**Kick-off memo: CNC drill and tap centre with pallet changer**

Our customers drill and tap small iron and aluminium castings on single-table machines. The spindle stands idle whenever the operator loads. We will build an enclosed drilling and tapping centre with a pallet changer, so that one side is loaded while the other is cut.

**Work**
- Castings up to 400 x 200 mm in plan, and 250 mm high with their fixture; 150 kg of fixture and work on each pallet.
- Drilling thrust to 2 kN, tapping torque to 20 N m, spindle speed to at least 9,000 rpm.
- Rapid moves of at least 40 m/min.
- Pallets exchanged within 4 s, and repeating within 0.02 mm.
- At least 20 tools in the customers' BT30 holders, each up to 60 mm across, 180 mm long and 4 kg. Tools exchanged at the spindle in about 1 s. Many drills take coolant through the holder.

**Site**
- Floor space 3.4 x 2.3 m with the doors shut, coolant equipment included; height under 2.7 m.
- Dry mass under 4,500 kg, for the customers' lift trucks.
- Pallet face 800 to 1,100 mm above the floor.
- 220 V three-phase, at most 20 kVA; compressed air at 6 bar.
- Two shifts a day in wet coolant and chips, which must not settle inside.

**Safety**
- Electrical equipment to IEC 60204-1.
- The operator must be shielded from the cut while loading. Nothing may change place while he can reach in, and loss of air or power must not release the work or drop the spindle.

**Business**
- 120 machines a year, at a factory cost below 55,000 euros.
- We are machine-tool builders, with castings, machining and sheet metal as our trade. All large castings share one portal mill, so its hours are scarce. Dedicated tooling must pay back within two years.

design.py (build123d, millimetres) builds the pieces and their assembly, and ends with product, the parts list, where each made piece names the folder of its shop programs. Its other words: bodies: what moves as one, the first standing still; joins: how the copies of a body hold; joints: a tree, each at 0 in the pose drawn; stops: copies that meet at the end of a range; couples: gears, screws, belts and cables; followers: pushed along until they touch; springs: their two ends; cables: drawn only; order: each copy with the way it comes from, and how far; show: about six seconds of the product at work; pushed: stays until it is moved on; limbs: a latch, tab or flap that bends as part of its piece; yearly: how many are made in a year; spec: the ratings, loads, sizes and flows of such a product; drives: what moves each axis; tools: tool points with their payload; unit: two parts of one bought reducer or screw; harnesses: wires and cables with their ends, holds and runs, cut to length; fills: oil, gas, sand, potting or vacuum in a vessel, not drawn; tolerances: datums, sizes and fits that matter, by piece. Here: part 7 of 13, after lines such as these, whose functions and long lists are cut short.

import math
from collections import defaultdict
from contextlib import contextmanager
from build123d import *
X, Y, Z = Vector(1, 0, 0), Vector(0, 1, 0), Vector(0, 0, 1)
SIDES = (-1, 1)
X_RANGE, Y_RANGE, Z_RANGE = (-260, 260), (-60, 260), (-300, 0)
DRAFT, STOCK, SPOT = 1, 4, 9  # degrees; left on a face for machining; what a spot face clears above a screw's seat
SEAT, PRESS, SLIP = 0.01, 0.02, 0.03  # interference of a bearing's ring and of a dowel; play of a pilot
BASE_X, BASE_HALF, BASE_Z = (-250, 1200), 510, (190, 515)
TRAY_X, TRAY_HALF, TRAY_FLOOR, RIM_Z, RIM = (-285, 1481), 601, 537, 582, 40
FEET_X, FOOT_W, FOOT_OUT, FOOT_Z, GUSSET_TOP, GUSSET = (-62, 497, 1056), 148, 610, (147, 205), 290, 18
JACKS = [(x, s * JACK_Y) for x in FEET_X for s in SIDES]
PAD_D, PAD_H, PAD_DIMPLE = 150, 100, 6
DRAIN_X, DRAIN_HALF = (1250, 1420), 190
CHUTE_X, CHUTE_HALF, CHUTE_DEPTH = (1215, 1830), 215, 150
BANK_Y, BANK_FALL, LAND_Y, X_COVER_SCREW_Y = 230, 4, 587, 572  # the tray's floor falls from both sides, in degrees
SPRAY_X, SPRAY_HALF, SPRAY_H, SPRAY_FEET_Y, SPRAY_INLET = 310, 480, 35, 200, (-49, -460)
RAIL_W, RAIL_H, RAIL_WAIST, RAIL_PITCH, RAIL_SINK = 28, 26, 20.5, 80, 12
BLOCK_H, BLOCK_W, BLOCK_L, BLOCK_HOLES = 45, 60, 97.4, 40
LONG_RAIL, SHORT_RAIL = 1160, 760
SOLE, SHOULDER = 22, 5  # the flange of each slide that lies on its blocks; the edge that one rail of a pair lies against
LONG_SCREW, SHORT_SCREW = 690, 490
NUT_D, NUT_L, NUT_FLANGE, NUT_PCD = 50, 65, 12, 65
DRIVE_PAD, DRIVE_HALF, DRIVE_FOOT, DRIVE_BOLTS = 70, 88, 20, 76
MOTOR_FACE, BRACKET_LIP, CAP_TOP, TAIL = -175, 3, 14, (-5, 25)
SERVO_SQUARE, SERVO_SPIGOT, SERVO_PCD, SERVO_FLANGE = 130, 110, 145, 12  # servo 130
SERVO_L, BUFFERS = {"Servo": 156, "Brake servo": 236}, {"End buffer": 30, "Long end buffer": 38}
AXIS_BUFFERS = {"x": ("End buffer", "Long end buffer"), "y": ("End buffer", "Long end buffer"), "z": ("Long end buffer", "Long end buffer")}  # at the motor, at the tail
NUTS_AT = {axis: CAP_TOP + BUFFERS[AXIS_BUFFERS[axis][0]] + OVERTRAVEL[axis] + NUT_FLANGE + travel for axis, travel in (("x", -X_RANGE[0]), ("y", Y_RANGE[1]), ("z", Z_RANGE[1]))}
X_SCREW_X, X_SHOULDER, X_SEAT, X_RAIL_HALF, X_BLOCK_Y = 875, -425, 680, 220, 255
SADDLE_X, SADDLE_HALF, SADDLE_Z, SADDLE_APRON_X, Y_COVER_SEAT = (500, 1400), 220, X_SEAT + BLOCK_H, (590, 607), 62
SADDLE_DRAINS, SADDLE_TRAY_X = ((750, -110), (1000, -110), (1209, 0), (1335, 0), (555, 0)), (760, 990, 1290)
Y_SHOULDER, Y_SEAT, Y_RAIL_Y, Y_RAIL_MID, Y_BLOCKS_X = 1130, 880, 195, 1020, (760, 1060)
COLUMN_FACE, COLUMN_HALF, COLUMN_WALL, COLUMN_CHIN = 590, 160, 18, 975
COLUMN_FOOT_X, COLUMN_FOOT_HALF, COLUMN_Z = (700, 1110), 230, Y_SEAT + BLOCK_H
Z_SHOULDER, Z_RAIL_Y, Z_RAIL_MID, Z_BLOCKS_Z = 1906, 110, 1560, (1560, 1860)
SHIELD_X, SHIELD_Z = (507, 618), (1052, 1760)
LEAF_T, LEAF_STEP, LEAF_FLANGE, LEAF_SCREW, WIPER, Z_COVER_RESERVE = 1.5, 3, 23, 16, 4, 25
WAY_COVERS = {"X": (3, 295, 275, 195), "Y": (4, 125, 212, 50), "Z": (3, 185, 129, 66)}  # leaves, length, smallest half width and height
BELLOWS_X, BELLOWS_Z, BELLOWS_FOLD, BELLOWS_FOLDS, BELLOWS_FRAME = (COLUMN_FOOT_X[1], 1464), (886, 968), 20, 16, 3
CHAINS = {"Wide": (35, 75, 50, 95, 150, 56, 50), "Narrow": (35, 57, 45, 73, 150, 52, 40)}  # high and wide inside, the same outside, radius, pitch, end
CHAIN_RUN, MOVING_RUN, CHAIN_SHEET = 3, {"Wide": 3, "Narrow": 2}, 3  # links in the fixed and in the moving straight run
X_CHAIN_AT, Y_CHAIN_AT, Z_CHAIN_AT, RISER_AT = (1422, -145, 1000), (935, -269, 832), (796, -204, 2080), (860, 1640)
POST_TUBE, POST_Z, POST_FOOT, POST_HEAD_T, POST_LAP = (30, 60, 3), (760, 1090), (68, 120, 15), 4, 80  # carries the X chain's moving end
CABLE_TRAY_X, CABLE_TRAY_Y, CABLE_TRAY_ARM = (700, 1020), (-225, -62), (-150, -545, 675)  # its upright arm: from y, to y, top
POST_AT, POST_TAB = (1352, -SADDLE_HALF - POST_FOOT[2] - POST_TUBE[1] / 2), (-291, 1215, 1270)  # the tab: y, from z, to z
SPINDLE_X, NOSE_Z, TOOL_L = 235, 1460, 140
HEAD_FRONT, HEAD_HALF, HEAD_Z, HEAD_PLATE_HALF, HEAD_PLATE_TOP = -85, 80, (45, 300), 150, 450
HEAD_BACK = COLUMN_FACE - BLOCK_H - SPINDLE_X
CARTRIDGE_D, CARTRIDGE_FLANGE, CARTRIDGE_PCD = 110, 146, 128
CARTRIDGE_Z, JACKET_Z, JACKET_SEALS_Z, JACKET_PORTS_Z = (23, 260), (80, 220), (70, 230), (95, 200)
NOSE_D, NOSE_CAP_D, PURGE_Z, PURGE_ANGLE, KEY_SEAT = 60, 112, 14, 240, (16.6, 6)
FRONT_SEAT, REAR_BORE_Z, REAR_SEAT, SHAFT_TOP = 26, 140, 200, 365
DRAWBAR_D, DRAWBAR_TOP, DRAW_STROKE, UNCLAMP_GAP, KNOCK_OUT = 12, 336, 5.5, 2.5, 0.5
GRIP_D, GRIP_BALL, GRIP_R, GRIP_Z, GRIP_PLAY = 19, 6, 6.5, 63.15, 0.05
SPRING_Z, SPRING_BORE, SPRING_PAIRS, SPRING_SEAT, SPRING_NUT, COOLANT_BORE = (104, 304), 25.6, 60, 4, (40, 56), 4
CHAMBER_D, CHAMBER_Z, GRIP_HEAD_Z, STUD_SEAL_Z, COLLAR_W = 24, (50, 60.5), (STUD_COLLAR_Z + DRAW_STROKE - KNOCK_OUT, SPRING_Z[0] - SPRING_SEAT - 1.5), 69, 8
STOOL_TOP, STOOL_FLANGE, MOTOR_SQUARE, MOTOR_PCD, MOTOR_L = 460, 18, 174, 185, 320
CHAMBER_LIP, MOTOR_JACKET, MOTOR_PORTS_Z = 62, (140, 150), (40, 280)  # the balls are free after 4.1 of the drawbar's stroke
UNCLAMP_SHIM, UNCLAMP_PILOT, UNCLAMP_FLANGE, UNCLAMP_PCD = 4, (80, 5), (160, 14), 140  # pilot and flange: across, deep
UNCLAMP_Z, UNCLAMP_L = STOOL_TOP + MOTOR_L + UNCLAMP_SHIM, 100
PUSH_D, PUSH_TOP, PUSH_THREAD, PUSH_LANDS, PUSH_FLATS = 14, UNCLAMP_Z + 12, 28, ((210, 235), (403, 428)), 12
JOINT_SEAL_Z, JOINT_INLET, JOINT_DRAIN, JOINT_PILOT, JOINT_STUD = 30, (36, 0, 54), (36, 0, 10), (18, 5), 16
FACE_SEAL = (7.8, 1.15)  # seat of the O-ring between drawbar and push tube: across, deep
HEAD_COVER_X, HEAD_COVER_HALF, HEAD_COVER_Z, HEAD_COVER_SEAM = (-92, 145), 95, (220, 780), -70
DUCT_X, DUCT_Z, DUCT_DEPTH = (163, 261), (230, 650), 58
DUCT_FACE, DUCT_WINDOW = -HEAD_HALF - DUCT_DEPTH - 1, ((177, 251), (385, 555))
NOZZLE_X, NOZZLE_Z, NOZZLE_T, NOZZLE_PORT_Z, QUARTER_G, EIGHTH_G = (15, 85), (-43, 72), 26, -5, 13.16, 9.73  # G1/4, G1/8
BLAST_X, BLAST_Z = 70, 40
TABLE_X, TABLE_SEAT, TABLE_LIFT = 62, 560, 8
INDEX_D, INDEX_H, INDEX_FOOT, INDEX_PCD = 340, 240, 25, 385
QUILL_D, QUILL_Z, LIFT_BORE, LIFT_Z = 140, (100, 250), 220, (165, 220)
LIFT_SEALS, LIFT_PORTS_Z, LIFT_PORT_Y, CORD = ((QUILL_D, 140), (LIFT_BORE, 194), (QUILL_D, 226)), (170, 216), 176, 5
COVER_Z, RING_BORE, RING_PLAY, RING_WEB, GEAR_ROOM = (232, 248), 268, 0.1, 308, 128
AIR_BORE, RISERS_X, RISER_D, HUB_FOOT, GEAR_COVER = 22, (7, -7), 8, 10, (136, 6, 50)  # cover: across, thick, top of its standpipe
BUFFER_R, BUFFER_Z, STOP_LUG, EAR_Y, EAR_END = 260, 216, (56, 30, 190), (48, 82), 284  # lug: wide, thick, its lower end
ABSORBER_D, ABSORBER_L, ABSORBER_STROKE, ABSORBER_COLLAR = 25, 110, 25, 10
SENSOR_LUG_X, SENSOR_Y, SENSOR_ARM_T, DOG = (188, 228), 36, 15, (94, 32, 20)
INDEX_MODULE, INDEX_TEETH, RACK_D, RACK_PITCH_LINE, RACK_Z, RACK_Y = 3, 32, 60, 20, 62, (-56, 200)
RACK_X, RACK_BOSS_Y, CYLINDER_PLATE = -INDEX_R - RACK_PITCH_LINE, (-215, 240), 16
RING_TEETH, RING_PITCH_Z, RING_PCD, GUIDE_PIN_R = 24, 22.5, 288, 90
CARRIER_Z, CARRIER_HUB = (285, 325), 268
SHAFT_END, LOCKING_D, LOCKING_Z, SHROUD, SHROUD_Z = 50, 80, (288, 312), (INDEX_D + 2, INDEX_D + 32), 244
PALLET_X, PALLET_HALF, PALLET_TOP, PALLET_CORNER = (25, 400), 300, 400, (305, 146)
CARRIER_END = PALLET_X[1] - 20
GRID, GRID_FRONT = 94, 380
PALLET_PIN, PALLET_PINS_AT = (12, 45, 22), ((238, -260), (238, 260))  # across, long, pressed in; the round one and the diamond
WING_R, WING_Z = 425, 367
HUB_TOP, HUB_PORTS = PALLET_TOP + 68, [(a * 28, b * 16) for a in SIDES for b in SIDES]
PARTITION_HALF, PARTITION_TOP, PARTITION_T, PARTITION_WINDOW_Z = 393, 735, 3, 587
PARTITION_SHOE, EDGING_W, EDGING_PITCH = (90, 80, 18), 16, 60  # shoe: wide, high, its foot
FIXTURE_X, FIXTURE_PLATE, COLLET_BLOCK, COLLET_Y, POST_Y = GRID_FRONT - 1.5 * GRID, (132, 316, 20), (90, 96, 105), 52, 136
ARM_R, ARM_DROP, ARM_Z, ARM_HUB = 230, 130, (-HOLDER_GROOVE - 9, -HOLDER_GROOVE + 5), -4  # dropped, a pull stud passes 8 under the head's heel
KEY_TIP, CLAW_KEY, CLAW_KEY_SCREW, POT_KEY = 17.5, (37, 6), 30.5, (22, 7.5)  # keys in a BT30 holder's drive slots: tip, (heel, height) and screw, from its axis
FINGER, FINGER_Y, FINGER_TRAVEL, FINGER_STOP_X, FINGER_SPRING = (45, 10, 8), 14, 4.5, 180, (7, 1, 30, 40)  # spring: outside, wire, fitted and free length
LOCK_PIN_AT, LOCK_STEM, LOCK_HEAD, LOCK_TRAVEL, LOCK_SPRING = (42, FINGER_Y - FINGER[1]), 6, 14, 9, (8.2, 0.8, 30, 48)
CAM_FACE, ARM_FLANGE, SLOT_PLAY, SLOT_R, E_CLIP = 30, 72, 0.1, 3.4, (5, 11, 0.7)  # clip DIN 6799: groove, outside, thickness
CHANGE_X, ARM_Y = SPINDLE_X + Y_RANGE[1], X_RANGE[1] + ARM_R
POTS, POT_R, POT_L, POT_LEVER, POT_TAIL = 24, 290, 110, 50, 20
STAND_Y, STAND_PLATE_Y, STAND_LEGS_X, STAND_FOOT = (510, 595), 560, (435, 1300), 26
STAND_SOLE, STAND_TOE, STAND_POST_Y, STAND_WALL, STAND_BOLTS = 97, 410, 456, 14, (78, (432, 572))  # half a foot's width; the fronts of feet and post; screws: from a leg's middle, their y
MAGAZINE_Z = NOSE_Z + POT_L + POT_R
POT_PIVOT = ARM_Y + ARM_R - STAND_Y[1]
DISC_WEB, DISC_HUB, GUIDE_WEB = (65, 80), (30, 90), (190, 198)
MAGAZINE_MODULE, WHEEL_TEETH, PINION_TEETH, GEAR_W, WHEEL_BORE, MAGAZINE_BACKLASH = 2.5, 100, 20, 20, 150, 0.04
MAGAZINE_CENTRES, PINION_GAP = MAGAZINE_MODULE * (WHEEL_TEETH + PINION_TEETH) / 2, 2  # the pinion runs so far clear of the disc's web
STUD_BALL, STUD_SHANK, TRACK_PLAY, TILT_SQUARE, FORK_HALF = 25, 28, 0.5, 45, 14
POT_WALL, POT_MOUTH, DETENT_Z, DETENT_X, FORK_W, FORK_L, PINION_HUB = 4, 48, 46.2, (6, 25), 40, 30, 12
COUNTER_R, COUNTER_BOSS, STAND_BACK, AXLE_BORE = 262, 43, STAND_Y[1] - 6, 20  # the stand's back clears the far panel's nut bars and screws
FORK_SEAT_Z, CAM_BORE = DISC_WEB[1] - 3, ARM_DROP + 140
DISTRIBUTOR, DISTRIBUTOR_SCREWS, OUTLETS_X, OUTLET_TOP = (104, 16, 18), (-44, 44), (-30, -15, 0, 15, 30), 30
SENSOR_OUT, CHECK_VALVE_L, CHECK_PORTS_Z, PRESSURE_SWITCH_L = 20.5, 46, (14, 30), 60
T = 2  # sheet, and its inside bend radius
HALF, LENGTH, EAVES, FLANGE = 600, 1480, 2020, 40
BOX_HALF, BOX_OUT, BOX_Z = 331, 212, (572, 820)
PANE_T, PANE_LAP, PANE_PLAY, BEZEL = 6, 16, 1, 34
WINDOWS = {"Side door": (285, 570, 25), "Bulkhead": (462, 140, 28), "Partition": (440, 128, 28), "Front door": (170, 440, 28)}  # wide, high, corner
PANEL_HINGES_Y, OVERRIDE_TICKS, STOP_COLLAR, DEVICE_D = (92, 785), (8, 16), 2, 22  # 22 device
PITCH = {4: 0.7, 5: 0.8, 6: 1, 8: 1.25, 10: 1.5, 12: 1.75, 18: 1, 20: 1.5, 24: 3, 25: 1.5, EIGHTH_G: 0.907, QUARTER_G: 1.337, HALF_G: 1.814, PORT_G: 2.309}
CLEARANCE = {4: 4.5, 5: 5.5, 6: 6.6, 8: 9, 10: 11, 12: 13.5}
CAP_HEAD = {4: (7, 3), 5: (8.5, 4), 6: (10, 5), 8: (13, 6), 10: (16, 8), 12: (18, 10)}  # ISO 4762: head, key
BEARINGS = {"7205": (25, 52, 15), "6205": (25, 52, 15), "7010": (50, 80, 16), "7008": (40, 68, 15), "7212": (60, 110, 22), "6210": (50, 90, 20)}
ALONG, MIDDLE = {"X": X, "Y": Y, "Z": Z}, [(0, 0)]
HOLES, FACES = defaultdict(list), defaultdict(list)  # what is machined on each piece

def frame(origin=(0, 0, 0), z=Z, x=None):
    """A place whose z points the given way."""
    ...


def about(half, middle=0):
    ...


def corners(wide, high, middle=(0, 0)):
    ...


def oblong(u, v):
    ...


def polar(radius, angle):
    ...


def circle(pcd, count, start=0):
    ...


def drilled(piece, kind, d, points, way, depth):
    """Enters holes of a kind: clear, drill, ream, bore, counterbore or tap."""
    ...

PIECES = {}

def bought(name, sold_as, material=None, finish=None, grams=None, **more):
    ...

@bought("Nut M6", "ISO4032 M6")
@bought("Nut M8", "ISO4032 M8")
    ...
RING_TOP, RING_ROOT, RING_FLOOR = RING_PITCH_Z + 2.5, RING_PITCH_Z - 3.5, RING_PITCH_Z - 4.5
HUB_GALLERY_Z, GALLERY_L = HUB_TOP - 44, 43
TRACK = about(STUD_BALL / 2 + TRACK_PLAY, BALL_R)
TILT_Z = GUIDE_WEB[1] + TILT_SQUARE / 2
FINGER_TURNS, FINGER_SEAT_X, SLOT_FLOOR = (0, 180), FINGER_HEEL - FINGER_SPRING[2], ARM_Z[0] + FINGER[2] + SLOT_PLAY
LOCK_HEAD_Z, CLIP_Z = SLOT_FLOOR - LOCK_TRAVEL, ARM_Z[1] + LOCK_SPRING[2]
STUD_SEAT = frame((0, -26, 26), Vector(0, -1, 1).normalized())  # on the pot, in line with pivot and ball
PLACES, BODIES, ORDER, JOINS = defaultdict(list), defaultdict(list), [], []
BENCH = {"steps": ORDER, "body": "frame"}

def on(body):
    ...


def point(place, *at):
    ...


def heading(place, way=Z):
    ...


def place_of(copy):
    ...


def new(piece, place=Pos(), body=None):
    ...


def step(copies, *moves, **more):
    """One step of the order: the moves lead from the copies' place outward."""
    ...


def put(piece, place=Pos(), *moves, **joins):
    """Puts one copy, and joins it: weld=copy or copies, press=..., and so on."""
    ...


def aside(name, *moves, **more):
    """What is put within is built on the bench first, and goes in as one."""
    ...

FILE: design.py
def hole(copy, kind, d, seat, start, depth):
    """Enters a hole in the copy's piece, from `start` along the seat's z, downward if the depth is negative."""
    local, piece = place_of(copy).inverse() * seat, copy.rpartition("-")[0]
    at, way = (tuple(round(v, 6) + 0 for v in vector) for vector in (point(local, 0, 0, start), heading(local) * math.copysign(1, depth)))
    known = len(HOLES[piece])
    drilled(piece, kind, d, [at], way, abs(depth))
    if len(HOLES[piece]) > known and kind == "tap" and "bought" in PIECES[piece]:
        tapped = {"male": False, "d": d, "pitch": PITCH[d], "from": at, "to": tuple(Vector(at) + Vector(way) * abs(depth))}
        PIECES[piece]["threads"] = [*PIECES[piece].get("threads", []), tapped]


# Screws and nuts on turning pieces go in with thread lock.
# Station, pan, bay, hood, side boxes and rear wall hold in nut bars or weld nuts. The header, light covers and switchgear are screwed into tapped sheet of 2 to 4
def screws(head, d, length, face, points, through, into, grip, sink=0, way_out=(), spot=False):
    """Screws that enter a face at the points, clamp `grip` of the copies `through`, and hold in the copy `into`. On a cast skin they get a spot face."""
    piece = f"{head} screw M{d}x{length}"
    bought(piece, f"{'ISO4762' if head == 'Cap' else 'ISO7380'} M{d}x{length}")
    seats = [face * Pos(x, y, -sink) for x, y in points]
    for seat in seats:
        for copy in [through] if isinstance(through, str) else through:
            hole(copy, "clear", CLEARANCE[d], seat, 0, -grip)
            if sink or spot:
                hole(copy, "counterbore", CAP_HEAD[d][0] + 1 + (d > 8) + 2 * spot, seat, 0, sink or SPOT)
        if into:
            hole(into, "tap", d, seat, -grip, grip - length - 2 * PITCH[d])
    copies = [new(piece, seat) for seat in seats]
    step(copies, heading(face) * (length + sink + SPOT * spot + 5), *way_out)
    return copies


def dowels(d, length, face, points, upper, lower, deep, through=0, piece=None):
    """Pins pressed `deep` into the copy under a face. They are driven `through` so much of the upper copy, or else wait for it in blind holes."""
    seats = [face * Pos(*at) for at in points]
    pins = [new(piece or f"Pin {d}x{length}", seat * level(-deep)) for seat in seats]
    step(pins, heading(face) * (deep + through + 10))
    for seat, pin in zip(seats, pins):
        hole(lower, "ream", d - PRESS, seat, 0, -deep - 2)
        JOINS.append([pin, lower, "press"])
        if upper:
            hole(upper, "ream", d, seat, 0, through)
    return seats


def port(copy, seat, passage=0, d=EIGHTH_G):
    """A pipe thread in a face, with a passage drilled on from it."""
    hole(copy, "tap", d, seat, 0, -round(0.9 * d))
    if passage:
        hole(copy, "drill", round(d) - 5, seat, 0, -passage)
    return seat


def fitting(piece, copy, seat, passage=0, d=EIGHTH_G):
    return put(piece, port(copy, seat, passage, d), heading(seat) * 20)


def sensor(copy, seat, depth):
    hole(copy, "tap", 18, seat, 0, -depth)
    return put("Inductive sensor", seat * level(SENSOR_OUT), heading(seat) * 70)


def distributor(slide, seat):
    unit = put("Oil distributor", seat, heading(seat) * 40)
    screws("Cap", 5, 30, seat * level(DISTRIBUTOR[2]), [(x, 0) for x in DISTRIBUTOR_SCREWS], unit, slide, DISTRIBUTOR[2])
    return seat


def bearing(number, place, outer_body, inner_body, move, shaft=None, housing=None):
    outer, inner = new(f"Bearing {number} outer ring", place, outer_body), new(f"Bearing {number} inner ring", place, inner_body)
    step([outer, inner], move)
    JOINS.extend([ring, seat, "press"] for ring, seat in ((inner, shaft), (outer, housing)) if seat)
    return outer, inner


def glaze(name, face, sheet):
    """The pane is bedded in sealant on the sheet, in a welded frame and under a screwed bezel."""
    wide, high, _ = WINDOWS[name]
    out, (u, v) = heading(face) * 60, ((size + BEZEL + PANE_LAP) / 2 for size in (wide, high))
    rim = put(f"{name} window frame", face, out, weld=sheet)
    put(f"{name} pane", face, out, glue=sheet)
    shares = (-1 / 3, 1 / 3) if name == "Side door" else (0,)
    places = corners(2 * u, 2 * v) + [(k * u, s * v) if wide > high else (s * u, k * v) for k in shares for s in SIDES]
    if name == "Partition":
        places = corners(1.8 * u, 2 * v) + corners(0.6 * u, 2 * v) + corners(2 * u, 1.4 * v)
    for at in places:
        hole(rim, "tap", 5, face * Pos(*at), PANE_T, -PANE_T)
    screws("Button", 5, 6, face * level(PANE_T + T), places, put(f"{name} bezel", face * level(PANE_T), out), rim, T)


def nutted(piece, face, wall):
    """A 22 mm device, through a wall, with its nut behind; an emergency stop clamps its yellow collar as well."""
    collar = STOP_COLLAR if piece == "Emergency stop" else 0
    if collar:
        put("Stop collar", face, heading(face) * 60)
    device = put(piece, face * level(collar), heading(face) * 60)
    put("Panel nut", face * Pos(0, 0, -wall - 5), heading(face) * -42)
    return device


def grommet(piece, face, sheet):
    return put(piece, face, heading(face) * 20, snap=sheet)


def earth_stud(face, sheet):
    stud = put("Earth stud", face, heading(face) * 20, weld=sheet)
    put("Nut M6", face * level(1), heading(face) * 20)
    return stud


def level(z, x=0, y=0):
    return Pos(x, y, z)


def facing_x(x, way=1):
    """A face at x whose points are (y, z); seen from -x, z runs downward."""
    return frame((x, 0, 0), X * way)


def near_face(y):
    """A face that looks to -y, whose points are (x, z)."""
    return frame((0, y, 0), -Y)


def far_face(y):
    """A face that looks to +y, whose points are (x, -z)."""
    return frame((0, y, 0), Y)


def flipped(points):
    return [(u, -v) for u, v in points]


OVER = Rot(180, 0, 0)

# ---- Base on its pads
PADS = [new("Levelling pad", Pos(*at)) for at in JACKS]
step(PADS)
with aside("base", Z * 200):
    base = put("Base")
    jacks = [new("Jack screw", Pos(*at, PAD_H - PAD_DIMPLE)) for at in JACKS]
    for k, (at, jack) in enumerate(zip(JACKS, jacks)):
        with aside(f"jack screw {k + 1}", Z * 150):
            step([jack])
            put("Nut M24", Pos(*at, FOOT_Z[1]), Z * -150)
JOINS.extend([jack, pad, "rests"] for jack, pad in zip(jacks, PADS))
spray_bar = put("Spray bar", level(TRAY_FLOOR, SPRAY_X), Z * 200)
screws("Button", 6, 12, place_of(spray_bar) * level(3), [(26, y) for y in about(SPRAY_FEET_Y)], spray_bar, base, 3)
cable_tray = put("Cable tray", Pos(), Z * 200)
screws("Button", 6, 12, level(TRAY_FLOOR + CHAIN_SHEET), [(x, CABLE_TRAY_Y[0] + 35) for x in about(110, sum(CABLE_TRAY_X) / 2)], cable_tray, base, CHAIN_SHEET)


# ---- Three feed axes
def lay_rails(rail, length, places, bed):
    count, rails = length // RAIL_PITCH + 1, []
    for place in places:
        rails.append(put(rail, place, heading(place) * 100))
        screws("Cap", 8, 30, place * level(RAIL_H), [(RAIL_PITCH * (k - (count - 1) / 2), 0) for k in range(count)], rails[-1], bed, RAIL_H - RAIL_SINK, RAIL_SINK)
    return rails


def run_on_blocks(rails, length, stations):
    """Two blocks on each rail, one from each end."""
    return [put("Guide block", place_of(rail) * Pos(station, 0), heading(place_of(rail), X) * (s * (length / 2 + BLOCK_L / 2 + 5) - station))
            for rail in rails for s, station in zip(SIDES, stations)]


COVER_SLIDES = []


def way_cover(axis, place, gap, bed, foot, *moves):
    """The boxes of one cover, spread evenly over the gap from its fixed end to the slide; gives the largest."""
    leaves, length, half, _ = WAY_COVERS[axis]
    feed, out = FEEDS[axis.lower()], leaves - 1
    pieces = [f"{axis} way cover box {letter}" for letter in "abcd"[:leaves]]
    bodies = [feed["fixed"], *[f"{piece.lower()} {len(PLACES[piece]) + 1}" for piece in pieces[1:-1]], feed["moving"]]
    boxes = [new(pieces[k], place * Pos((gap - length) * k / out, 0), bodies[k]) for k in range(leaves)]
    COVER_SLIDES.extend((bodies[k], axis.lower(), k / out, boxes[k], boxes[-1]) for k in range(1, out))
    step(boxes, *moves)
    on(feed["fixed"])
    screws("Button", 5, 10, place * level(LEAF_T), [(foot, y) for y in about(half + LEAF_SCREW)], boxes[0], bed, LEAF_T)
    on(feed["moving"])
    return boxes[-1]


def hitch(axis, box, slide):
    leaves, length, half, height = WAY_COVERS[axis]
    screws("Button", 5, 10, place_of(box) * facing_x(length - LEAF_T, -1), [(y, -height - (leaves - 1) * LEAF_STEP - LEAF_SCREW) for y in about(half / 2)], box, slide, LEAF_T)


FEEDS, BLOCKS, SERVO_TURNS = {}, {}, {"x": 180, "y": 0, "z": -90}  # each servo's sockets face its cables


def feed_drive(axis, place, length, bed, fixed, moving):
    """Ball screw, bearings, brackets, coupling and servo, built on the bench; gives the nut's housing."""
    rotor, ahead, width, nut_at = f"{axis} screw", heading(place), BEARINGS["7205"][2], NUTS_AT[axis]
    servo, (near_buffer, far_buffer) = "Brake servo" if axis == "z" else "Servo", AXIS_BUFFERS[axis]
    with aside(f"{axis} drive", heading(place, Y) * 250):
        on(fixed)
        bracket = put("Motor bracket", place)
        rings = [bearing("7205", place * level(-k * width), fixed, rotor, ahead * 60, housing=bracket)[1] for k in (2, 1)]
        cap = put("Bearing cap", place, ahead * 60)
        screws("Cap", 6, 20, place * level(CAP_TOP), circle(66, 3, 90), cap, bracket, CAP_TOP - BRACKET_LIP - 6.5, 6.5)
        put(near_buffer, place * level(CAP_TOP), ahead * 60, glue=cap)
        on(moving)
        with aside(f"{axis} screw and nut", ahead * 200):
            screw, nut = new("Long ball screw" if length == LONG_SCREW else "Short ball screw", place, rotor), new("Ball nut", place * level(nut_at))
            step([screw, nut])
            housing = put("Nut housing", place * level(nut_at), ahead * (length - nut_at + 60))
            screws("Cap", 8, 25, place * level(nut_at - NUT_FLANGE) * OVER, [polar(NUT_PCD / 2, a) for a in (0, 45, 135, 180, 225, 315)], nut, housing, NUT_FLANGE)
        JOINS.extend([ring, screw, "press"] for ring in rings)
        on(rotor)
        put("Screw spacer", place * level(-2 * width - 20), ahead * -200)
        put("Lock nut M25", place * level(-2 * width - 20) * OVER, ahead * -200)
        on(fixed)
        with aside(f"{axis} tail", ahead * 100):
            tail = put("Tail bracket", place * level(length))
            put(far_buffer, place * level(length + TAIL[0] - BUFFERS[far_buffer]), ahead * -60, glue=tail)
        bearing("6205", place * level(length), fixed, rotor, ahead * 60, shaft=screw)
        on(rotor)
        coupling = put("Z coupling" if axis == "z" else "Feed coupling", place * level(-150), ahead * -150, clamp=screw)
        on(fixed)
        case, shaft = new(f"{servo} case", place * level(MOTOR_FACE) * Rot(0, 0, SERVO_TURNS[axis])), new(f"{servo} shaft", place * level(MOTOR_FACE), rotor)
        step([case, shaft], ahead * -100)
        JOINS.append([coupling, shaft, "clamp"])
        screws("Cap", 8, 25, place * level(MOTOR_FACE - SERVO_FLANGE) * OVER, circle(SERVO_PCD, 4, 45), case, bracket, SERVO_FLANGE)
    feet = place * far_face(DRIVE_FOOT - DRIVE_PAD)
    screws("Cap", 10, 35, feet, flipped(oblong(about(DRIVE_BOLTS), (MOTOR_FACE + 30, -12))), bracket, bed, DRIVE_FOOT, spot=True)
    dowels(8, 40, place * far_face(-DRIVE_PAD), flipped([(DRIVE_BOLTS, -36), (-DRIVE_BOLTS, MOTOR_FACE + 54)]), bracket, bed, 18, DRIVE_FOOT + 2)
    screws("Cap", 10, 35, feet, [(x, -length - sum(TAIL) / 2) for x in about(DRIVE_BOLTS)], tail, bed, DRIVE_FOOT, spot=True)
    FEEDS[axis] = {"place": place, "fixed": fixed, "moving": moving, "screw": screw, "nut": nut, "motor": [case, shaft]}
    return housing


def mount_slide(slide, blocks, housing, spot=True):
    BLOCKS[BENCH["body"]] = blocks
    for copy in blocks:
        screws("Cap", 8, 30, place_of(copy) * level(BLOCK_H + SOLE), corners(BLOCK_HOLES, BLOCK_HOLES), slide, copy, SOLE, spot=True)
    screws("Cap", 8, 35, place_of(housing) * far_face(BLOCK_H + SOLE), corners(100, 36, (0, -NUT_L / 2)), slide, housing, SOLE, spot=spot)


rails = lay_rails("Long rail", LONG_RAIL, [frame((x, 0, X_SEAT), Z, Y) for x in about(X_RAIL_HALF, X_SCREW_X)], base)
housing = feed_drive("x", frame((X_SCREW_X, X_SHOULDER, X_SEAT), Y, -X), LONG_SCREW, base, "frame", "saddle")
on("saddle")
blocks = run_on_blocks(rails, LONG_RAIL, about(X_BLOCK_Y))
saddle = put("Saddle", Pos(), Z * 400)
mount_slide(saddle, blocks, housing)
OILERS = {"saddle": distributor(saddle, frame((X_SCREW_X, -105, Y_SEAT - DRIVE_PAD), Z, Y))}
X_COVER_END = HALF + BOX_OUT - 22
for s in SIDES:
    place = frame((X_SCREW_X, s * X_COVER_END, RIM_Z), Z, Y * -s)
    hitch("X", way_cover("X", place, X_COVER_END - SADDLE_HALF, base, X_COVER_END - X_COVER_SCREW_Y, Y * s * 40, Z * 300), saddle)

rails = lay_rails("Short rail", SHORT_RAIL, [Pos(Y_RAIL_MID, y, Y_SEAT) for y in about(Y_RAIL_Y)], saddle)
housing = feed_drive("y", frame((Y_SHOULDER, 0, Y_SEAT), -X, -Y), SHORT_SCREW, saddle, "saddle", "column")
on("column")
blocks = run_on_blocks(rails, SHORT_RAIL, [x - Y_RAIL_MID for x in Y_BLOCKS_X])
column = put("Column", Pos(), Z * 300)
mount_slide(column, blocks, housing, spot=False)
OILERS["column"] = distributor(column, frame((740, -COLUMN_HALF, 1110), -Y, Z))
hitch("Y", way_cover("Y", Pos(SADDLE_X[0], 0, Y_SEAT), COLUMN_FOOT_X[0] - SADDLE_X[0], saddle, 45, X * -250), column)
on("saddle")
bellows_bracket = put("Bellows bracket", Pos(), X * 150)
screws("Button", 6, 12, level(Y_SEAT - DRIVE_PAD + CHAIN_SHEET), [(SADDLE_X[1] - 12, y) for y in about(DRIVE_BOLTS)], bellows_bracket, saddle, CHAIN_SHEET, way_out=[X * 100])
bellows, BELLOWS_SCREWS = put("Y bellows", Pos(), Z * 90, X * 500), [(y, COLUMN_Z + 13) for y in about(COLUMN_FOOT_HALF - BELLOWS_FOLD / 2)]
screws("Button", 5, 6, facing_x(BELLOWS_X[1] + CHAIN_SHEET), BELLOWS_SCREWS, bellows_bracket, bellows, CHAIN_SHEET)
on("column")
screws("Button", 5, 10, facing_x(BELLOWS_X[0] + BELLOWS_FRAME), BELLOWS_SCREWS, bellows, column, BELLOWS_FRAME)

rails = lay_rails("Short rail", SHORT_RAIL, [frame((COLUMN_FACE, y, Z_RAIL_MID), -X, Z) for y in about(Z_RAIL_Y)], column)
housing = feed_drive("z", frame((COLUMN_FACE, 0, Z_SHOULDER), -Z, -Y), SHORT_SCREW, column, "column", "head")
on("head")
blocks = run_on_blocks(rails, SHORT_RAIL, [z - Z_RAIL_MID for z in Z_BLOCKS_Z])
Z_COVER_GAP = WAY_COVERS["Z"][1] + Z_COVER_RESERVE - Z_RANGE[0]
box = way_cover("Z", frame((COLUMN_FACE, 0, NOSE_Z + HEAD_Z[0] - Z_COVER_GAP), -X, Z), Z_COVER_GAP, column, 120, X * -120)
NOSE = Pos(SPINDLE_X, 0, NOSE_Z)
head = put("Head", NOSE, X * -300)
mount_slide(head, blocks, housing)
OILERS["head"] = NOSE * frame((HEAD_BACK - 12, 0, HEAD_PLATE_TOP + T), Z, Y)
with aside("head apron", X * -600):
    layers = [put("Head apron"), put("Oil distributor", OILERS["head"], X * 60)]
for x in DISTRIBUTOR_SCREWS:
    screws("Cap", 5, 30, OILERS["head"] * level(DISTRIBUTOR[2]), [(x, 0)], layers, head, DISTRIBUTOR[2] + T, way_out=[Y * x, Z * 400])
hitch("Z", box, head)

# ---- Spindle
with aside("spindle", Z * -700):
    on("head")
    cartridge = put("Spindle cartridge", NOSE)
    for z in JACKET_SEALS_Z:
        put("O-ring 105x3", NOSE * level(z), Z * 220)
    with aside("spindle shaft", Z * -400):
        on("spindle")
        spindle = put("Spindle shaft", NOSE)
        for number, seat, collar in (("7010", FRONT_SEAT, "Front collar"), ("7008", REAR_SEAT, "Rear collar")):
            bore, _, width = BEARINGS[number]
            for k in range(2):
                bearing(number, NOSE * level(seat + k * width), "head", "spindle", Z * 380)
            put(collar, NOSE * level(seat + 2 * width), Z * 380)
            put(f"Lock nut M{bore}", NOSE * level(seat + 2 * width + COLLAR_W), Z * 380)
    on("head")
    cap = put("Nose cap", NOSE, Z * -60)
    screws("Cap", 6, 20, NOSE * level(6) * OVER, circle(96, 4), cap, cartridge, CARTRIDGE_Z[0] - 13, 7)
    purge = fitting("Purge restrictor", cap, NOSE * Rot(0, 0, PURGE_ANGLE) * frame((NOSE_CAP_D / 2, 0, PURGE_Z), X), 24)
    on("spindle")
    for turn in (0, 180):
        key = put("Drive key", NOSE * Rot(0, 0, turn), Z * -30)
        screws("Cap", 4, 12, place_of(key) * level(-8) * OVER, [(23, 0)], key, spindle, 5.5, 8.5)
    with aside("drawbar", Z * 320):  # its springs are preloaded on the bench, between nut and head; grease holds the balls until they are in the bore
        on("drawbar")
        drawbar = put("Drawbar", NOSE)
        put("O-ring 10.5x1.5", NOSE * level(STUD_SEAL_Z), Z * -20)
        released = {put("Gripper ball", NOSE * Pos(*at, GRIP_Z), Vector(*at) * 4): Vector(*at) * 0.31 - Z * DRAW_STROKE for at in circle(2 * GRIP_R, 4)}
        on("spindle")
        put("Spring seat", NOSE * level(SPRING_Z[0] - SPRING_SEAT), Z * 280)
        springs = put("Disc spring stack", NOSE * level(SPRING_Z[0]), Z * 280)
        on("drawbar")
        put("Spring nut", NOSE * level(SPRING_Z[1]), Z * 130)
        put("O-ring 4.5x1.5", NOSE * level(DRAWBAR_TOP - FACE_SEAL[1] / 2), Z * 40)
    holder = new("Tool holder", NOSE, "tool")
    step([holder], Z * -90, aside=released)  # with the drawbar pressed down, so that the balls give way into their chamber
on("head")
screws("Cap", 8, 35, NOSE * level(FRONT_SEAT) * OVER, circle(CARTRIDGE_PCD, 6, 30), cartridge, head, HEAD_Z[0] - FRONT_SEAT, way_out=[Z * -50])
stool = put("Motor stool", NOSE, Z * 150)
for y in about(58):
    screws("Cap", 10, 35, NOSE * level(HEAD_Z[1] + STOOL_FLANGE), [(x, y) for x in about(58)], stool, head, STOOL_FLANGE)
on("spindle")
coupling = put("Spindle coupling", NOSE * level(SHAFT_TOP - 33), Z * 180, clamp=spindle)
on("head")
SPINDLE_DRIVE = [new("Spindle motor case", NOSE * level(STOOL_TOP)), new("Spindle motor shaft", NOSE * level(STOOL_TOP), "spindle")]
step(SPINDLE_DRIVE, Z * 120)
JOINS.append([coupling, SPINDLE_DRIVE[1], "clamp"])
screws("Cap", 10, 35, NOSE * level(STOOL_TOP + 15), circle(MOTOR_PCD, 4, 45), SPINDLE_DRIVE[0], stool, 15)
on("drawbar")
push_tube = put("Push tube", NOSE * level(DRAWBAR_TOP), Z * 520)
joint_rotor = put("Rotary joint rotor", NOSE * level(PUSH_TOP), Z * 30)
on("head")
unclamp_shim = put("Unclamp shim", NOSE * level(UNCLAMP_Z - UNCLAMP_SHIM), Z * 160)
UNCLAMP_DRIVE = [new("Unclamp cylinder", NOSE * level(UNCLAMP_Z)), new("Unclamp rod", NOSE * level(PUSH_TOP + UNCLAMP_GAP), "unclamp rod")]
step(UNCLAMP_DRIVE, Z * 60)
screws("Cap", 8, 30, NOSE * level(UNCLAMP_Z + UNCLAMP_FLANGE[1]), circle(UNCLAMP_PCD, 4), [UNCLAMP_DRIVE[0], unclamp_shim], SPINDLE_DRIVE[0], UNCLAMP_FLANGE[1] + UNCLAMP_SHIM)
face = place_of(UNCLAMP_DRIVE[0]) * level(UNCLAMP_L)
rotary_joint, joint_seal = new("Rotary joint", face), new("Rotary joint seal", face * level(JOINT_SEAL_Z), "floating seal")
step([rotary_joint, joint_seal], Z * 100)
SHUTTLE = place_of(fitting("Shuttle valve", rotary_joint, face * frame(JOINT_INLET, X)))
MOTOR_PORTS = [fitting("Elbow fitting", SPINDLE_DRIVE[0], NOSE * frame((MOTOR_SQUARE / 2, 0, STOOL_TOP + z), X), (MOTOR_SQUARE - MOTOR_JACKET[1]) / 2 + 2) for z in MOTOR_PORTS_Z]
UNCLAMP_PORTS = [fitting("Elbow fitting", UNCLAMP_DRIVE[0], NOSE * frame((58, 0, UNCLAMP_Z + z), X, -Y)) for z in (70, 40)]
JACKET_PORTS = [fitting("Elbow fitting", head, NOSE * frame((0, HEAD_HALF, z), Y), HEAD_HALF - CARTRIDGE_D / 2 + 2) for z in JACKET_PORTS_Z]

# ---- Covers, coolant nozzle and drag chains of the slides
on("head")
with aside("head cover", X * -300):
    covers = [put("Head cover", NOSE), put("Head cover side", NOSE, Y * 40, weld="Head cover-1")]
for cover, face, s in zip(covers, (near_face(-HEAD_COVER_HALF), far_face(HEAD_COVER_HALF)), (1, -1)):
    screws("Button", 5, 10, NOSE * face, [(x, s * (HEAD_COVER_Z[0] + 13)) for x in (-45, 60, 125)[::1 if s > 0 else 2]], cover, head, T)
duct = put("Hose duct", NOSE, Y * -100)
screws("Button", 5, 10, NOSE * near_face(-HEAD_HALF - T), oblong((DUCT_X[0] - 10, DUCT_X[1] + 10), (245, 285)), duct, head, T)
nozzle_block, NOZZLE_Y = put("Nozzle block", NOSE, Y * -60), -HEAD_HALF - NOZZLE_T / 2
screws("Cap", 8, 35, NOSE * near_face(-HEAD_HALF - NOZZLE_T), [(x, NOZZLE_Z[1] - 14) for x in about(24, sum(NOZZLE_X) / 2)], nozzle_block, head, NOZZLE_T)
fitting("Coolant nozzle", nozzle_block, NOSE * frame((NOZZLE_X[0], NOZZLE_Y, NOZZLE_PORT_Z), -X) * Rot(0, 0, -20), (NOZZLE_X[1] - NOZZLE_X[0]) / 2 + 4, QUARTER_G)
flood_elbow = fitting("Hose elbow", nozzle_block, NOSE * Pos(sum(NOZZLE_X) / 2, NOZZLE_Y, NOZZLE_Z[1]), NOZZLE_Z[1] - NOZZLE_PORT_Z + 4, QUARTER_G)
blast = fitting("Air fitting", nozzle_block, NOSE * frame((NOZZLE_X[1], NOZZLE_Y, BLAST_Z), X), NOZZLE_X[1] - BLAST_X)
jet = fitting("Blast nozzle", nozzle_block, NOSE * frame((BLAST_X, NOZZLE_Y, NOZZLE_Z[0]), -Z, Vector(-BLAST_X, -NOZZLE_Y, 0)))
hole(nozzle_block, "drill", 8, place_of(jet), 0, NOZZLE_Z[0] - BLAST_Z - 3)
on("column")
for s in SIDES:
    place = Pos(0, s * COLUMN_HALF, sum(SHIELD_Z) / 2) * (OVER if s < 0 else Pos())
    screws("Button", 5, 10, place * far_face(T), [(SHIELD_X[1] - 12, z) for z in (-333, -111, 111, 333)], put("Column shield", place, Y * s * 100), column, T)


def drag_chain(size, place, bed, *moves):
    _, wide, high, _, _, _, end = CHAINS[size]
    wall = (high - CHAINS[size][0]) / 2
    chain = put(f"{size} drag chain", place, *moves, heading(place) * 20)
    screws("Button", 6, 12, place * level(wall), [(-end / 2, y) for y in about(wide / 2 - 6.5)], chain, bed, wall, way_out=[heading(place) * high, heading(place, X) * -end])
    return chain


def carry_chain(size, place, carrier, sheet=CHAIN_SHEET):
    """The holes for a chain's moving end."""
    _, wide, high, _, r, pitch, end = CHAINS[size]
    for y in about(wide / 2 - 6.5):
        hole(carrier, "clear", CLEARANCE[6], place * Pos((CHAIN_RUN - MOVING_RUN[size]) * pitch - end / 2, y), 2 * r + high + 1, sheet)
    return carrier


def chain_bracket(piece, place, bed):
    bracket = put(piece, place, heading(place) * 30)
    screws("Button", 6, 12, place * level(CHAIN_SHEET), [(24, y) for y in about(20)], bracket, bed, CHAIN_SHEET)
    return bracket


CHAIN_OVER = 2 * CHAINS["Narrow"][4] + CHAINS["Narrow"][2] + 1
on("saddle")
saddle_tray = put("Saddle chain tray", Pos(), Y * -100)
screws("Button", 6, 12, near_face(-SADDLE_HALF - CHAIN_SHEET), [(x, Y_CHAIN_AT[2] + 25) for x in (X_SCREW_X, SADDLE_TRAY_X[2])], saddle_tray, saddle, CHAIN_SHEET)
face = near_face(-SADDLE_HALF) * Pos(POST_AT[0], POST_Z[0] + POST_FOOT[1] / 2 - 8)
with aside("chain post", Y * -100):
    post_foot = put("Chain post foot", face)
    chain_post = put("Chain post", Pos(), Y * -60, weld=post_foot)
    post_head = put("Chain post head", Pos(), X * 60, weld=chain_post)
screws("Cap", 8, 30, face * level(POST_FOOT[2]), corners(POST_FOOT[0] - 18, POST_FOOT[1] - 36), post_foot, saddle, POST_FOOT[2])
Y_CHAIN = frame(Y_CHAIN_AT, Z, -X)
y_chain = drag_chain("Narrow", Y_CHAIN, saddle_tray)
on("column")
y_carrier = carry_chain("Narrow", Y_CHAIN, chain_bracket("Chain bracket", frame((Y_CHAIN_AT[0] + 15, -COLUMN_HALF, Y_CHAIN_AT[2] + CHAIN_OVER), -Y, Z), column))
Z_CHAIN_ENDS = Z_CHAIN_AT[2] - CHAINS["Narrow"][6]
z_bracket, riser_bracket = (chain_bracket("Short chain bracket", frame((x, -COLUMN_HALF, z), -Y), column) for x, z in ((Z_CHAIN_AT[0], Z_CHAIN_ENDS), RISER_AT))
Z_CHAIN = frame(Z_CHAIN_AT, -X, Z)
z_chain = drag_chain("Narrow", Z_CHAIN, z_bracket)
on("head")
z_carrier = put("Short chain bracket", frame((Z_CHAIN_AT[0] - CHAIN_OVER, DUCT_FACE, Z_CHAIN_ENDS + CHAINS["Narrow"][5] - 8), -Y, -X), Y * -120, weld=duct)
carry_chain("Narrow", Z_CHAIN, z_carrier)

# ---- Pallet changer
TABLE = Pos(TABLE_X, 0, TABLE_SEAT)
HALVES = [TABLE, TABLE * Rot(0, 0, 180)]

PARTITION_WINDOW = frame((-PARTITION_T / 2, 0, PARTITION_WINDOW_Z), -X)


def coupling_ring(place, seat):
    ring = put("Coupling ring", place, heading(place) * 100)
    screws("Cap", 8, 25, place * level(RING_FLOOR), circle(RING_PCD, 6), ring, seat, RING_FLOOR - 9, 9)
    dowels(8, 40, place, circle(RING_PCD, 1, 30), ring, seat, 23, RING_FLOOR)


with aside("indexer", Z * 120, X * -700):
    on("frame")
    indexer = put("Index housing", TABLE)
    dowels(12, 45, TABLE * level(LIFT_Z[0]), [(GUIDE_PIN_R, 0)], None, indexer, 18, INDEX_H - LIFT_Z[0])
    mouth = TABLE * frame((RACK_X, RACK_BOSS_Y[1] + CYLINDER_PLATE, RACK_Z), -Y)
    with aside("rack and cylinder", Y * 350):
        INDEX_DRIVE = [new("Index cylinder", mouth), new("Index cylinder rod", mouth, "rack")]
        step(INDEX_DRIVE)
        flange = put("Cylinder flange", mouth, Y * -120)
        screws("Cap", 10, 20, mouth * level(CYLINDER_PLATE), corners(89, 89), flange, INDEX_DRIVE[0], 5.5, 10.5)
        INDEX_PORTS = [fitting("Speed control", INDEX_DRIVE[0], mouth * frame((56, 0, z), X, -Y)) for z in (-24, -274)]
        on("rack")
        rack = put("Index rack", TABLE * frame((RACK_X, 0, RACK_Z), Y), Y * -80)
    on("frame")
    screws("Cap", 10, 35, mouth * OVER, corners(150, 75), flange, indexer, CYLINDER_PLATE)
    end = TABLE * frame((RACK_X, RACK_BOSS_Y[0], RACK_Z), -Y)
    end_cap = put("Rack end cap", end, Y * -60)
    screws("Cap", 8, 30, end * level(15), corners(68, 68)[::2], end_cap, indexer, 15)
    fitting("Grease nipple", indexer, TABLE * frame((RACK_X - 50, 0, RACK_Z), -X), 52 - RACK_D / 2)
    with aside("lift piston", Z * 260):
        on("lift piston")
        piston = put("Lift piston", TABLE)
        for bore, z in LIFT_SEALS:
            put(f"O-ring {bore - 8}x{CORD}", TABLE * level(z), Z * math.copysign(120, z - LIFT_Z[0]))
        rings = [bearing("7212", TABLE * level(z), "lift piston", "table", Z * way, housing=piston)[1] for z, way in ((QUILL_Z[0], -60), (QUILL_Z[1] - BEARINGS["7212"][2], 60))]
        on("table")
        pinion = put("Pinion shaft", TABLE, Z * -260, press=rings)
        put("Lock nut M60", TABLE * level(QUILL_Z[1]), Z * 90)
    on("frame")
    put("Gear room cover", TABLE, Z * -60, press=indexer)
    with aside("lift cover", Z * 120):
        lift_cover = put("Lift cover", TABLE)
        put("O-ring 212x5", TABLE * level((LIFT_Z[1] + COVER_Z[0]) / 2), Z * -30)
        put("Quill wiper", TABLE * level(COVER_Z[1] - 7), Z * 30, press=lift_cover)
    screws("Cap", 8, 25, TABLE * level(COVER_Z[1]), circle(244, 6, 15), lift_cover, indexer, 7, 9)
    lift_tee, clamp_check = (fitting(piece, indexer, TABLE * frame((0, LIFT_PORT_Y, z), Y), LIFT_PORT_Y - LIFT_BORE / 2 + 2) for piece, z in zip(("Tee fitting", "Pilot check valve"), LIFT_PORTS_Z))
    clamp_switch = fitting("Pressure switch", clamp_check, place_of(clamp_check) * level(CHECK_VALVE_L))
    CLAMP_INLET, CLAMP_PILOT = (place_of(clamp_check) * frame((22, 0, z), -X) for z in CHECK_PORTS_Z)
    coupling_ring(TABLE * level(INDEX_H), indexer)
    ABSORBERS = {}
    for body, s, pressed in (("home absorber", -1, ABSORBER_STROKE - 1), ("far absorber", 1, 0)):
        nose = TABLE * frame((s * BUFFER_R, STOP_LUG[1] / 2 + ABSORBER_COLLAR, BUFFER_Z), -Y)
        ABSORBERS[body] = new("Shock absorber", nose), new("Shock absorber rod", nose * level(-pressed), body), pressed
        hole(indexer, "tap", ABSORBER_D, TABLE * frame((s * BUFFER_R, EAR_Y[0], BUFFER_Z), Y), 0, EAR_Y[1] - EAR_Y[0] + STOCK)
        step(ABSORBERS[body][:2], Y * -ABSORBER_L)
    arm = put("Sensor arm", TABLE * level(INDEX_H, 0, SENSOR_Y), Z * 40)
    screws("Cap", 8, 25, place_of(arm) * level(SENSOR_ARM_T), [(x, 0) for x in about(10, sum(SENSOR_LUG_X) / 2)], arm, indexer, SENSOR_ARM_T)
    table_sensor = sensor(arm, place_of(arm) * level(SENSOR_ARM_T, CARRIER_END + DOG[2] / 2), SENSOR_ARM_T)
screws("Cap", 12, 45, TABLE * level(INDEX_FOOT), [polar(INDEX_PCD / 2, a) for a in (60, 135, 228, 300, 345)], indexer, base, INDEX_FOOT, way_out=[Z * 350], spot=True)
dowels(12, 45, TABLE, circle(INDEX_PCD, 2, 35), indexer, base, 18, INDEX_FOOT + 6)
on("table")
with aside("table", Z * 80, X * -900):
    carrier = put("Pallet carrier", TABLE)
    coupling_ring(TABLE * level(CARRIER_Z[0]) * Rot(0, 0, 180 / RING_TEETH) * OVER, carrier)
    for half in HALVES:
        end = half * frame((CARRIER_END, 0, CARRIER_Z[0] + 8), X)
        screws("Cap", 6, 20, end * level(DOG[2]), [(x, 6) for x in about(30)], put("Switch dog", end, heading(end) * 60), carrier, 9, 11)
        wing = put("Table wing", half, heading(half, Y) * 60)
        screws("Button", 6, 12, half * far_face(PALLET_HALF + T), [(x, -sum(CARRIER_Z) / 2) for x in about(190)], wing, carrier, T)
put("Locking assembly", TABLE * level(LOCKING_Z[0]), Z * 60, press=[pinion, carrier])
PALLETS = []
for half in HALVES:
    face, (d, length, shank) = half * level(CARRIER_Z[1]), PALLET_PIN
    pins = dowels(d, length, face, PALLET_PINS_AT[:1], None, carrier, shank) + dowels(d, length, face, PALLET_PINS_AT[1:], None, carrier, shank, piece="Diamond pin")
    PALLETS.append(put("Pallet", half, Z * 100))
    for seat in pins:
        hole(PALLETS[-1], "ream", d + SLIP, seat, 0, length - shank + 3)
    for s in SIDES:
        screws("Cap", 12, 45, half * level(CARRIER_Z[0]) * OVER, [(x, s * 190) for x in (140, 290)], carrier, PALLETS[-1], 27, 13, way_out=[heading(half, Y) * -s * 600])
with aside("air hub", Z * 160):
    hub = put("Fixture air hub", TABLE)
    underside = CARRIER_Z[1] + HUB_FOOT
    RISERS = [fitting("Round fitting", hub, TABLE * level(underside, x) * OVER) for x in RISERS_X]
    for riser in RISERS:
        hole(hub, "drill", RISER_D, place_of(riser), 0, underside - HUB_GALLERY_Z - 4)
    hub_foot = put("Hub foot", TABLE * level(CARRIER_Z[1]), Z * -60)
    screws("Cap", 5, 16, place_of(hub_foot) * OVER, [(0, y) for y in about(16)], hub_foot, hub, HUB_FOOT - 5.5, 5.5)
    for x, y in HUB_PORTS:
        riser_x = math.copysign(RISERS_X[0], x)
        mouth = TABLE * Pos(riser_x, 0) * Rot(0, 0, math.degrees(math.atan2(y, x - riser_x))) * frame((GALLERY_L, 0, HUB_GALLERY_Z), X)
        hole(hub, "tap", 6, mouth, 0, -10)
        hole(hub, "drill", 5, mouth, 0, -GALLERY_L)
        put("Set screw M6x6", mouth * level(-1.5), heading(mouth) * 15)
screws("Cap", 6, 20, TABLE * level(CARRIER_Z[1] + HUB_FOOT), [(0, y) for y in about(57)], hub_foot, carrier, HUB_FOOT)
with aside("partition", Z * 160, X * -500):
    partition = put("Partition", TABLE)
    edging = put("Partition edging", TABLE, X * -40, weld=partition)
    for y in about(PARTITION_HALF - PARTITION_SHOE[0] / 2):
        put("Partition shoe", TABLE * Pos(-PARTITION_T / 2, y, WING_Z), X * -40, weld=partition)
    glaze("Partition", TABLE * PARTITION_WINDOW, partition)
screws("Cap", 6, 20, TABLE * level(CARRIER_Z[1] + PARTITION_T), [(14, s * y) for y in (110, 260) for s in SIDES], partition, carrier, PARTITION_T)
for x, y in HUB_PORTS:
    fitting("Air fitting", hub, TABLE * Pos(x, y, HUB_TOP), HUB_TOP - HUB_GALLERY_Z)
for half, pallet in zip(HALVES, PALLETS):
    seat = half * Pos(FIXTURE_X, 0, PALLET_TOP)
    with aside(f"fixture on {pallet.lower()}", Z * 60):
        plate = put("Fixture plate", seat)
        post = put("Fixture post", seat * Pos(0, POST_Y, FIXTURE_PLATE[2]), Z * 60)
        screws("Cap", 10, 35, seat * OVER, [(0, -POST_Y)], plate, post, 9, 11)
        for y in about(COLLET_Y):
            collet = put("Collet block", seat * Pos(0, y, FIXTURE_PLATE[2]), Z * 150)
            screws("Cap", 8, 110, place_of(collet) * level(COLLET_BLOCK[2]), corners(68, 74), collet, plate, COLLET_BLOCK[2] - 9, 9)
    screws("Cap", 12, 25, seat * level(FIXTURE_PLATE[2]), corners(GRID, 3 * GRID), plate, None, 7, 13)

# ---- Tool changer
ARM = Pos(CHANGE_X, ARM_Y, NOSE_Z)
MAGAZINE = frame((CHANGE_X, STAND_Y[1], MAGAZINE_Z), Y)  # its y points down
PINION = MAGAZINE * Pos(0, -MAGAZINE_CENTRES)
GEAR_Z = DISC_WEB[0] - GEAR_W
on("frame")
stand = put("Changer stand", Pos(), Z * 400)
for x in STAND_LEGS_X:
    screws("Cap", 12, 45, level(RIM_Z + STAND_FOOT), oblong(about(STAND_BOLTS[0], x), STAND_BOLTS[1]), stand, base, STAND_FOOT)
CAM_DRIVE = [new("Cam unit case", ARM), new("Cam unit sleeve", ARM, "arm sleeve"), new("Cam unit shaft", ARM, "arm")]
step(CAM_DRIVE, Y * -100)
screws("Cap", 12, 45, ARM * far_face(STAND_Y[1] - ARM_Y), flipped(oblong((-55, 195), (100, 300))), stand, CAM_DRIVE[0], 22, 13)
on("arm")
FINGERS, LOCK_PINS = [], []
with aside("changer arm", Z * -60):
    arm = put("Changer arm", ARM)
    for k, turn in enumerate(FINGER_TURNS):
        under, well = ARM * Rot(0, 0, turn) * level(ARM_Z[0]), ARM * Rot(0, 0, turn) * Pos(*LOCK_PIN_AT)
        slot = under * Pos(0, FINGER_Y)
        on(f"finger lock {k + 1}")
        pin = put("Lock pin", well, Z * -60)
        on("arm")
        LOCK_PINS.append((f"finger lock {k + 1}", pin, put("Lock spring", well * level(ARM_Z[1]), Z * 45)))
        on(f"finger lock {k + 1}")
        put("E-clip", well * level(CLIP_Z), heading(well, X) * -12, snap=pin)
        on(f"finger {k + 1}")
        finger = put("Arm finger", slot * level(SLOT_PLAY / 2), Z * -30)
        on("arm")
        FINGERS.append((f"finger {k + 1}", finger, pin, put("Finger spring", slot * frame((FINGER_SEAT_X, 0, FINGER[2] / 2), X), Z * -30)))
        screws("Button", 5, 10, under * level(-3) * OVER, flipped([(ARM_R - 46, -8), (70, 17)]), put("Finger cover", under * level(-3), Z * -30), arm, 3)
        key, seat = put("Claw key", under * Pos(ARM_R, 0), Z * -20), under * Pos(ARM_R, -CLAW_KEY_SCREW) * OVER
        hole(arm, "tap", 5, seat, -CLAW_KEY[1], ARM_Z[0] + CLAW_KEY[1] - ARM_Z[1])
        screws("Button", 5, 12, seat, MIDDLE, key, arm, CLAW_KEY[1])
screws("Cap", 8, 25, ARM * level(ARM_Z[0]) * OVER, circle(52, 4, 45), arm, CAM_DRIVE[2], ARM_HUB - ARM_Z[0] - 8.5, 8.5)
on("frame")
PINION_TURN = Rot(0, 0, 180 / PINION_TEETH)
MAGAZINE_DRIVE = [new("Magazine motor case", PINION * level(STAND_PLATE_Y - STAND_Y[1])), new("Magazine motor shaft", PINION * level(GEAR_Z - PINION_GAP) * PINION_TURN, "magazine pinion")]
step(MAGAZINE_DRIVE, Y * -130)
screws("Cap", 8, 35, PINION, corners(80, 90), stand, MAGAZINE_DRIVE[0], 23, 12)  # the gears' backlash is set in the play of these screws
on("magazine pinion")
magazine_pinion = put("Magazine pinion", PINION * level(GEAR_Z - PINION_GAP) * PINION_TURN, Y * 60)
on_key = place_of(magazine_pinion) * frame((12.5, 0, -PINION_HUB / 2), X)
hole(magazine_pinion, "tap", 6, on_key, 7.5, -7.5)
put("Set screw M6x6", on_key * level(6), heading(on_key) * 20)
on("frame")
axle = put("Magazine axle", MAGAZINE, Y * 60)
screws("Cap", 10, 35, MAGAZINE * level(15), circle(92, 4, 45), axle, stand, 15)
pot_counter = sensor(stand, MAGAZINE * level(COUNTER_BOSS, COUNTER_R), 32)
hole(stand, "bore", 20, MAGAZINE * level(0, COUNTER_R), STAND_PLATE_Y - STAND_Y[1], STAND_Y[1] - STAND_PLATE_Y + COUNTER_BOSS - 32)
on("magazine")
with aside("magazine", Y * 220):
    disc = put("Magazine disc", MAGAZINE)
    for z, way in ((DISC_HUB[0], -60), (DISC_HUB[1] - BEARINGS["6210"][2], 60)):
        bearing("6210", MAGAZINE * level(z), "magazine", "frame", Y * way, shaft=axle, housing=disc)
    wheel = put("Magazine wheel", MAGAZINE * level(GEAR_Z), Y * -60)
    screws("Cap", 8, 30, MAGAZINE * level(DISC_WEB[1]), circle(190, 4), disc, wheel, DISC_WEB[1] - DISC_WEB[0])
    STUDS = []
    for k in range(POTS):
        pivot = MAGAZINE * Rot(0, 0, 360 * k / POTS) * Pos(0, POT_R, POT_PIVOT)
        with aside(f"pot {k + 1}", Y * 160):
            fork = put("Pot fork", pivot)
            on("magazine" if k else "tilting pot")
            pot = put("Tool pot", pivot, Y * 60)
            STUDS.append(put("Ball stud", pivot * STUD_SEAT, heading(pivot * STUD_SEAT) * 30, overmould=pot))
            put("Pot detent", pivot * frame((DETENT_X[0], 0, DETENT_Z), X), heading(pivot, X) * 30)
            on("magazine")
            put("Pin 8x40", pivot * frame((-20, 0, 0), X), heading(pivot, X) * 60, press=fork)
        screws("Cap", 8, 25, pivot * level(DISC_WEB[0] - POT_PIVOT) * OVER, MIDDLE, disc, fork, FORK_SEAT_Z - DISC_WEB[0])
on("frame")
put("Lock nut M50", MAGAZINE * level(DISC_HUB[1]), Y * 150)
with aside("pot guide", Y * 120):
    guide = put("Pot guide", MAGAZINE)
    rod_end = MAGAZINE * frame((0, TRACK[0] - 16, TILT_Z), Y)
    with aside("pot tilt", Y * 80):
        TILT_DRIVE = [new("Tilt cylinder", rod_end), new("Tilt cylinder rod", rod_end, "tilt fork")]
        step(TILT_DRIVE)
        TILT_PORTS = [fitting("Speed control", TILT_DRIVE[0], rod_end * frame((TILT_SQUARE / 2, 0, z), X, -Y)) for z in (-20, -142)]
        on("tilt fork")
        tilt_fork = put("Tilt fork", MAGAZINE, Z * -40)
    on("frame")
    screws("Cap", 5, 16, MAGAZINE * level(GUIDE_WEB[0]) * OVER, flipped(oblong(about(15), (80, 195)))[::2], guide, TILT_DRIVE[0], GUIDE_WEB[1] - GUIDE_WEB[0], spot=True)
screws("Cap", 6, 20, MAGAZINE * level(GUIDE_WEB[1]), circle(33, 3, 90), guide, axle, GUIDE_WEB[1] - GUIDE_WEB[0])

# ---- Chute and enclosure
on("frame")
with aside("chute", Z * -60, X * 500):
    chute = put("Chip chute", level(BASE_Z[1]))
    put("Chute ramp", level(BASE_Z[1]), Z * 200, weld=chute)
screws("Button", 6, 12, level(BASE_Z[1] - T) * OVER, oblong(DRAIN_X, about(CHUTE_HALF + 18)), chute, base, T)

FLANGE_Y = HALF - 22
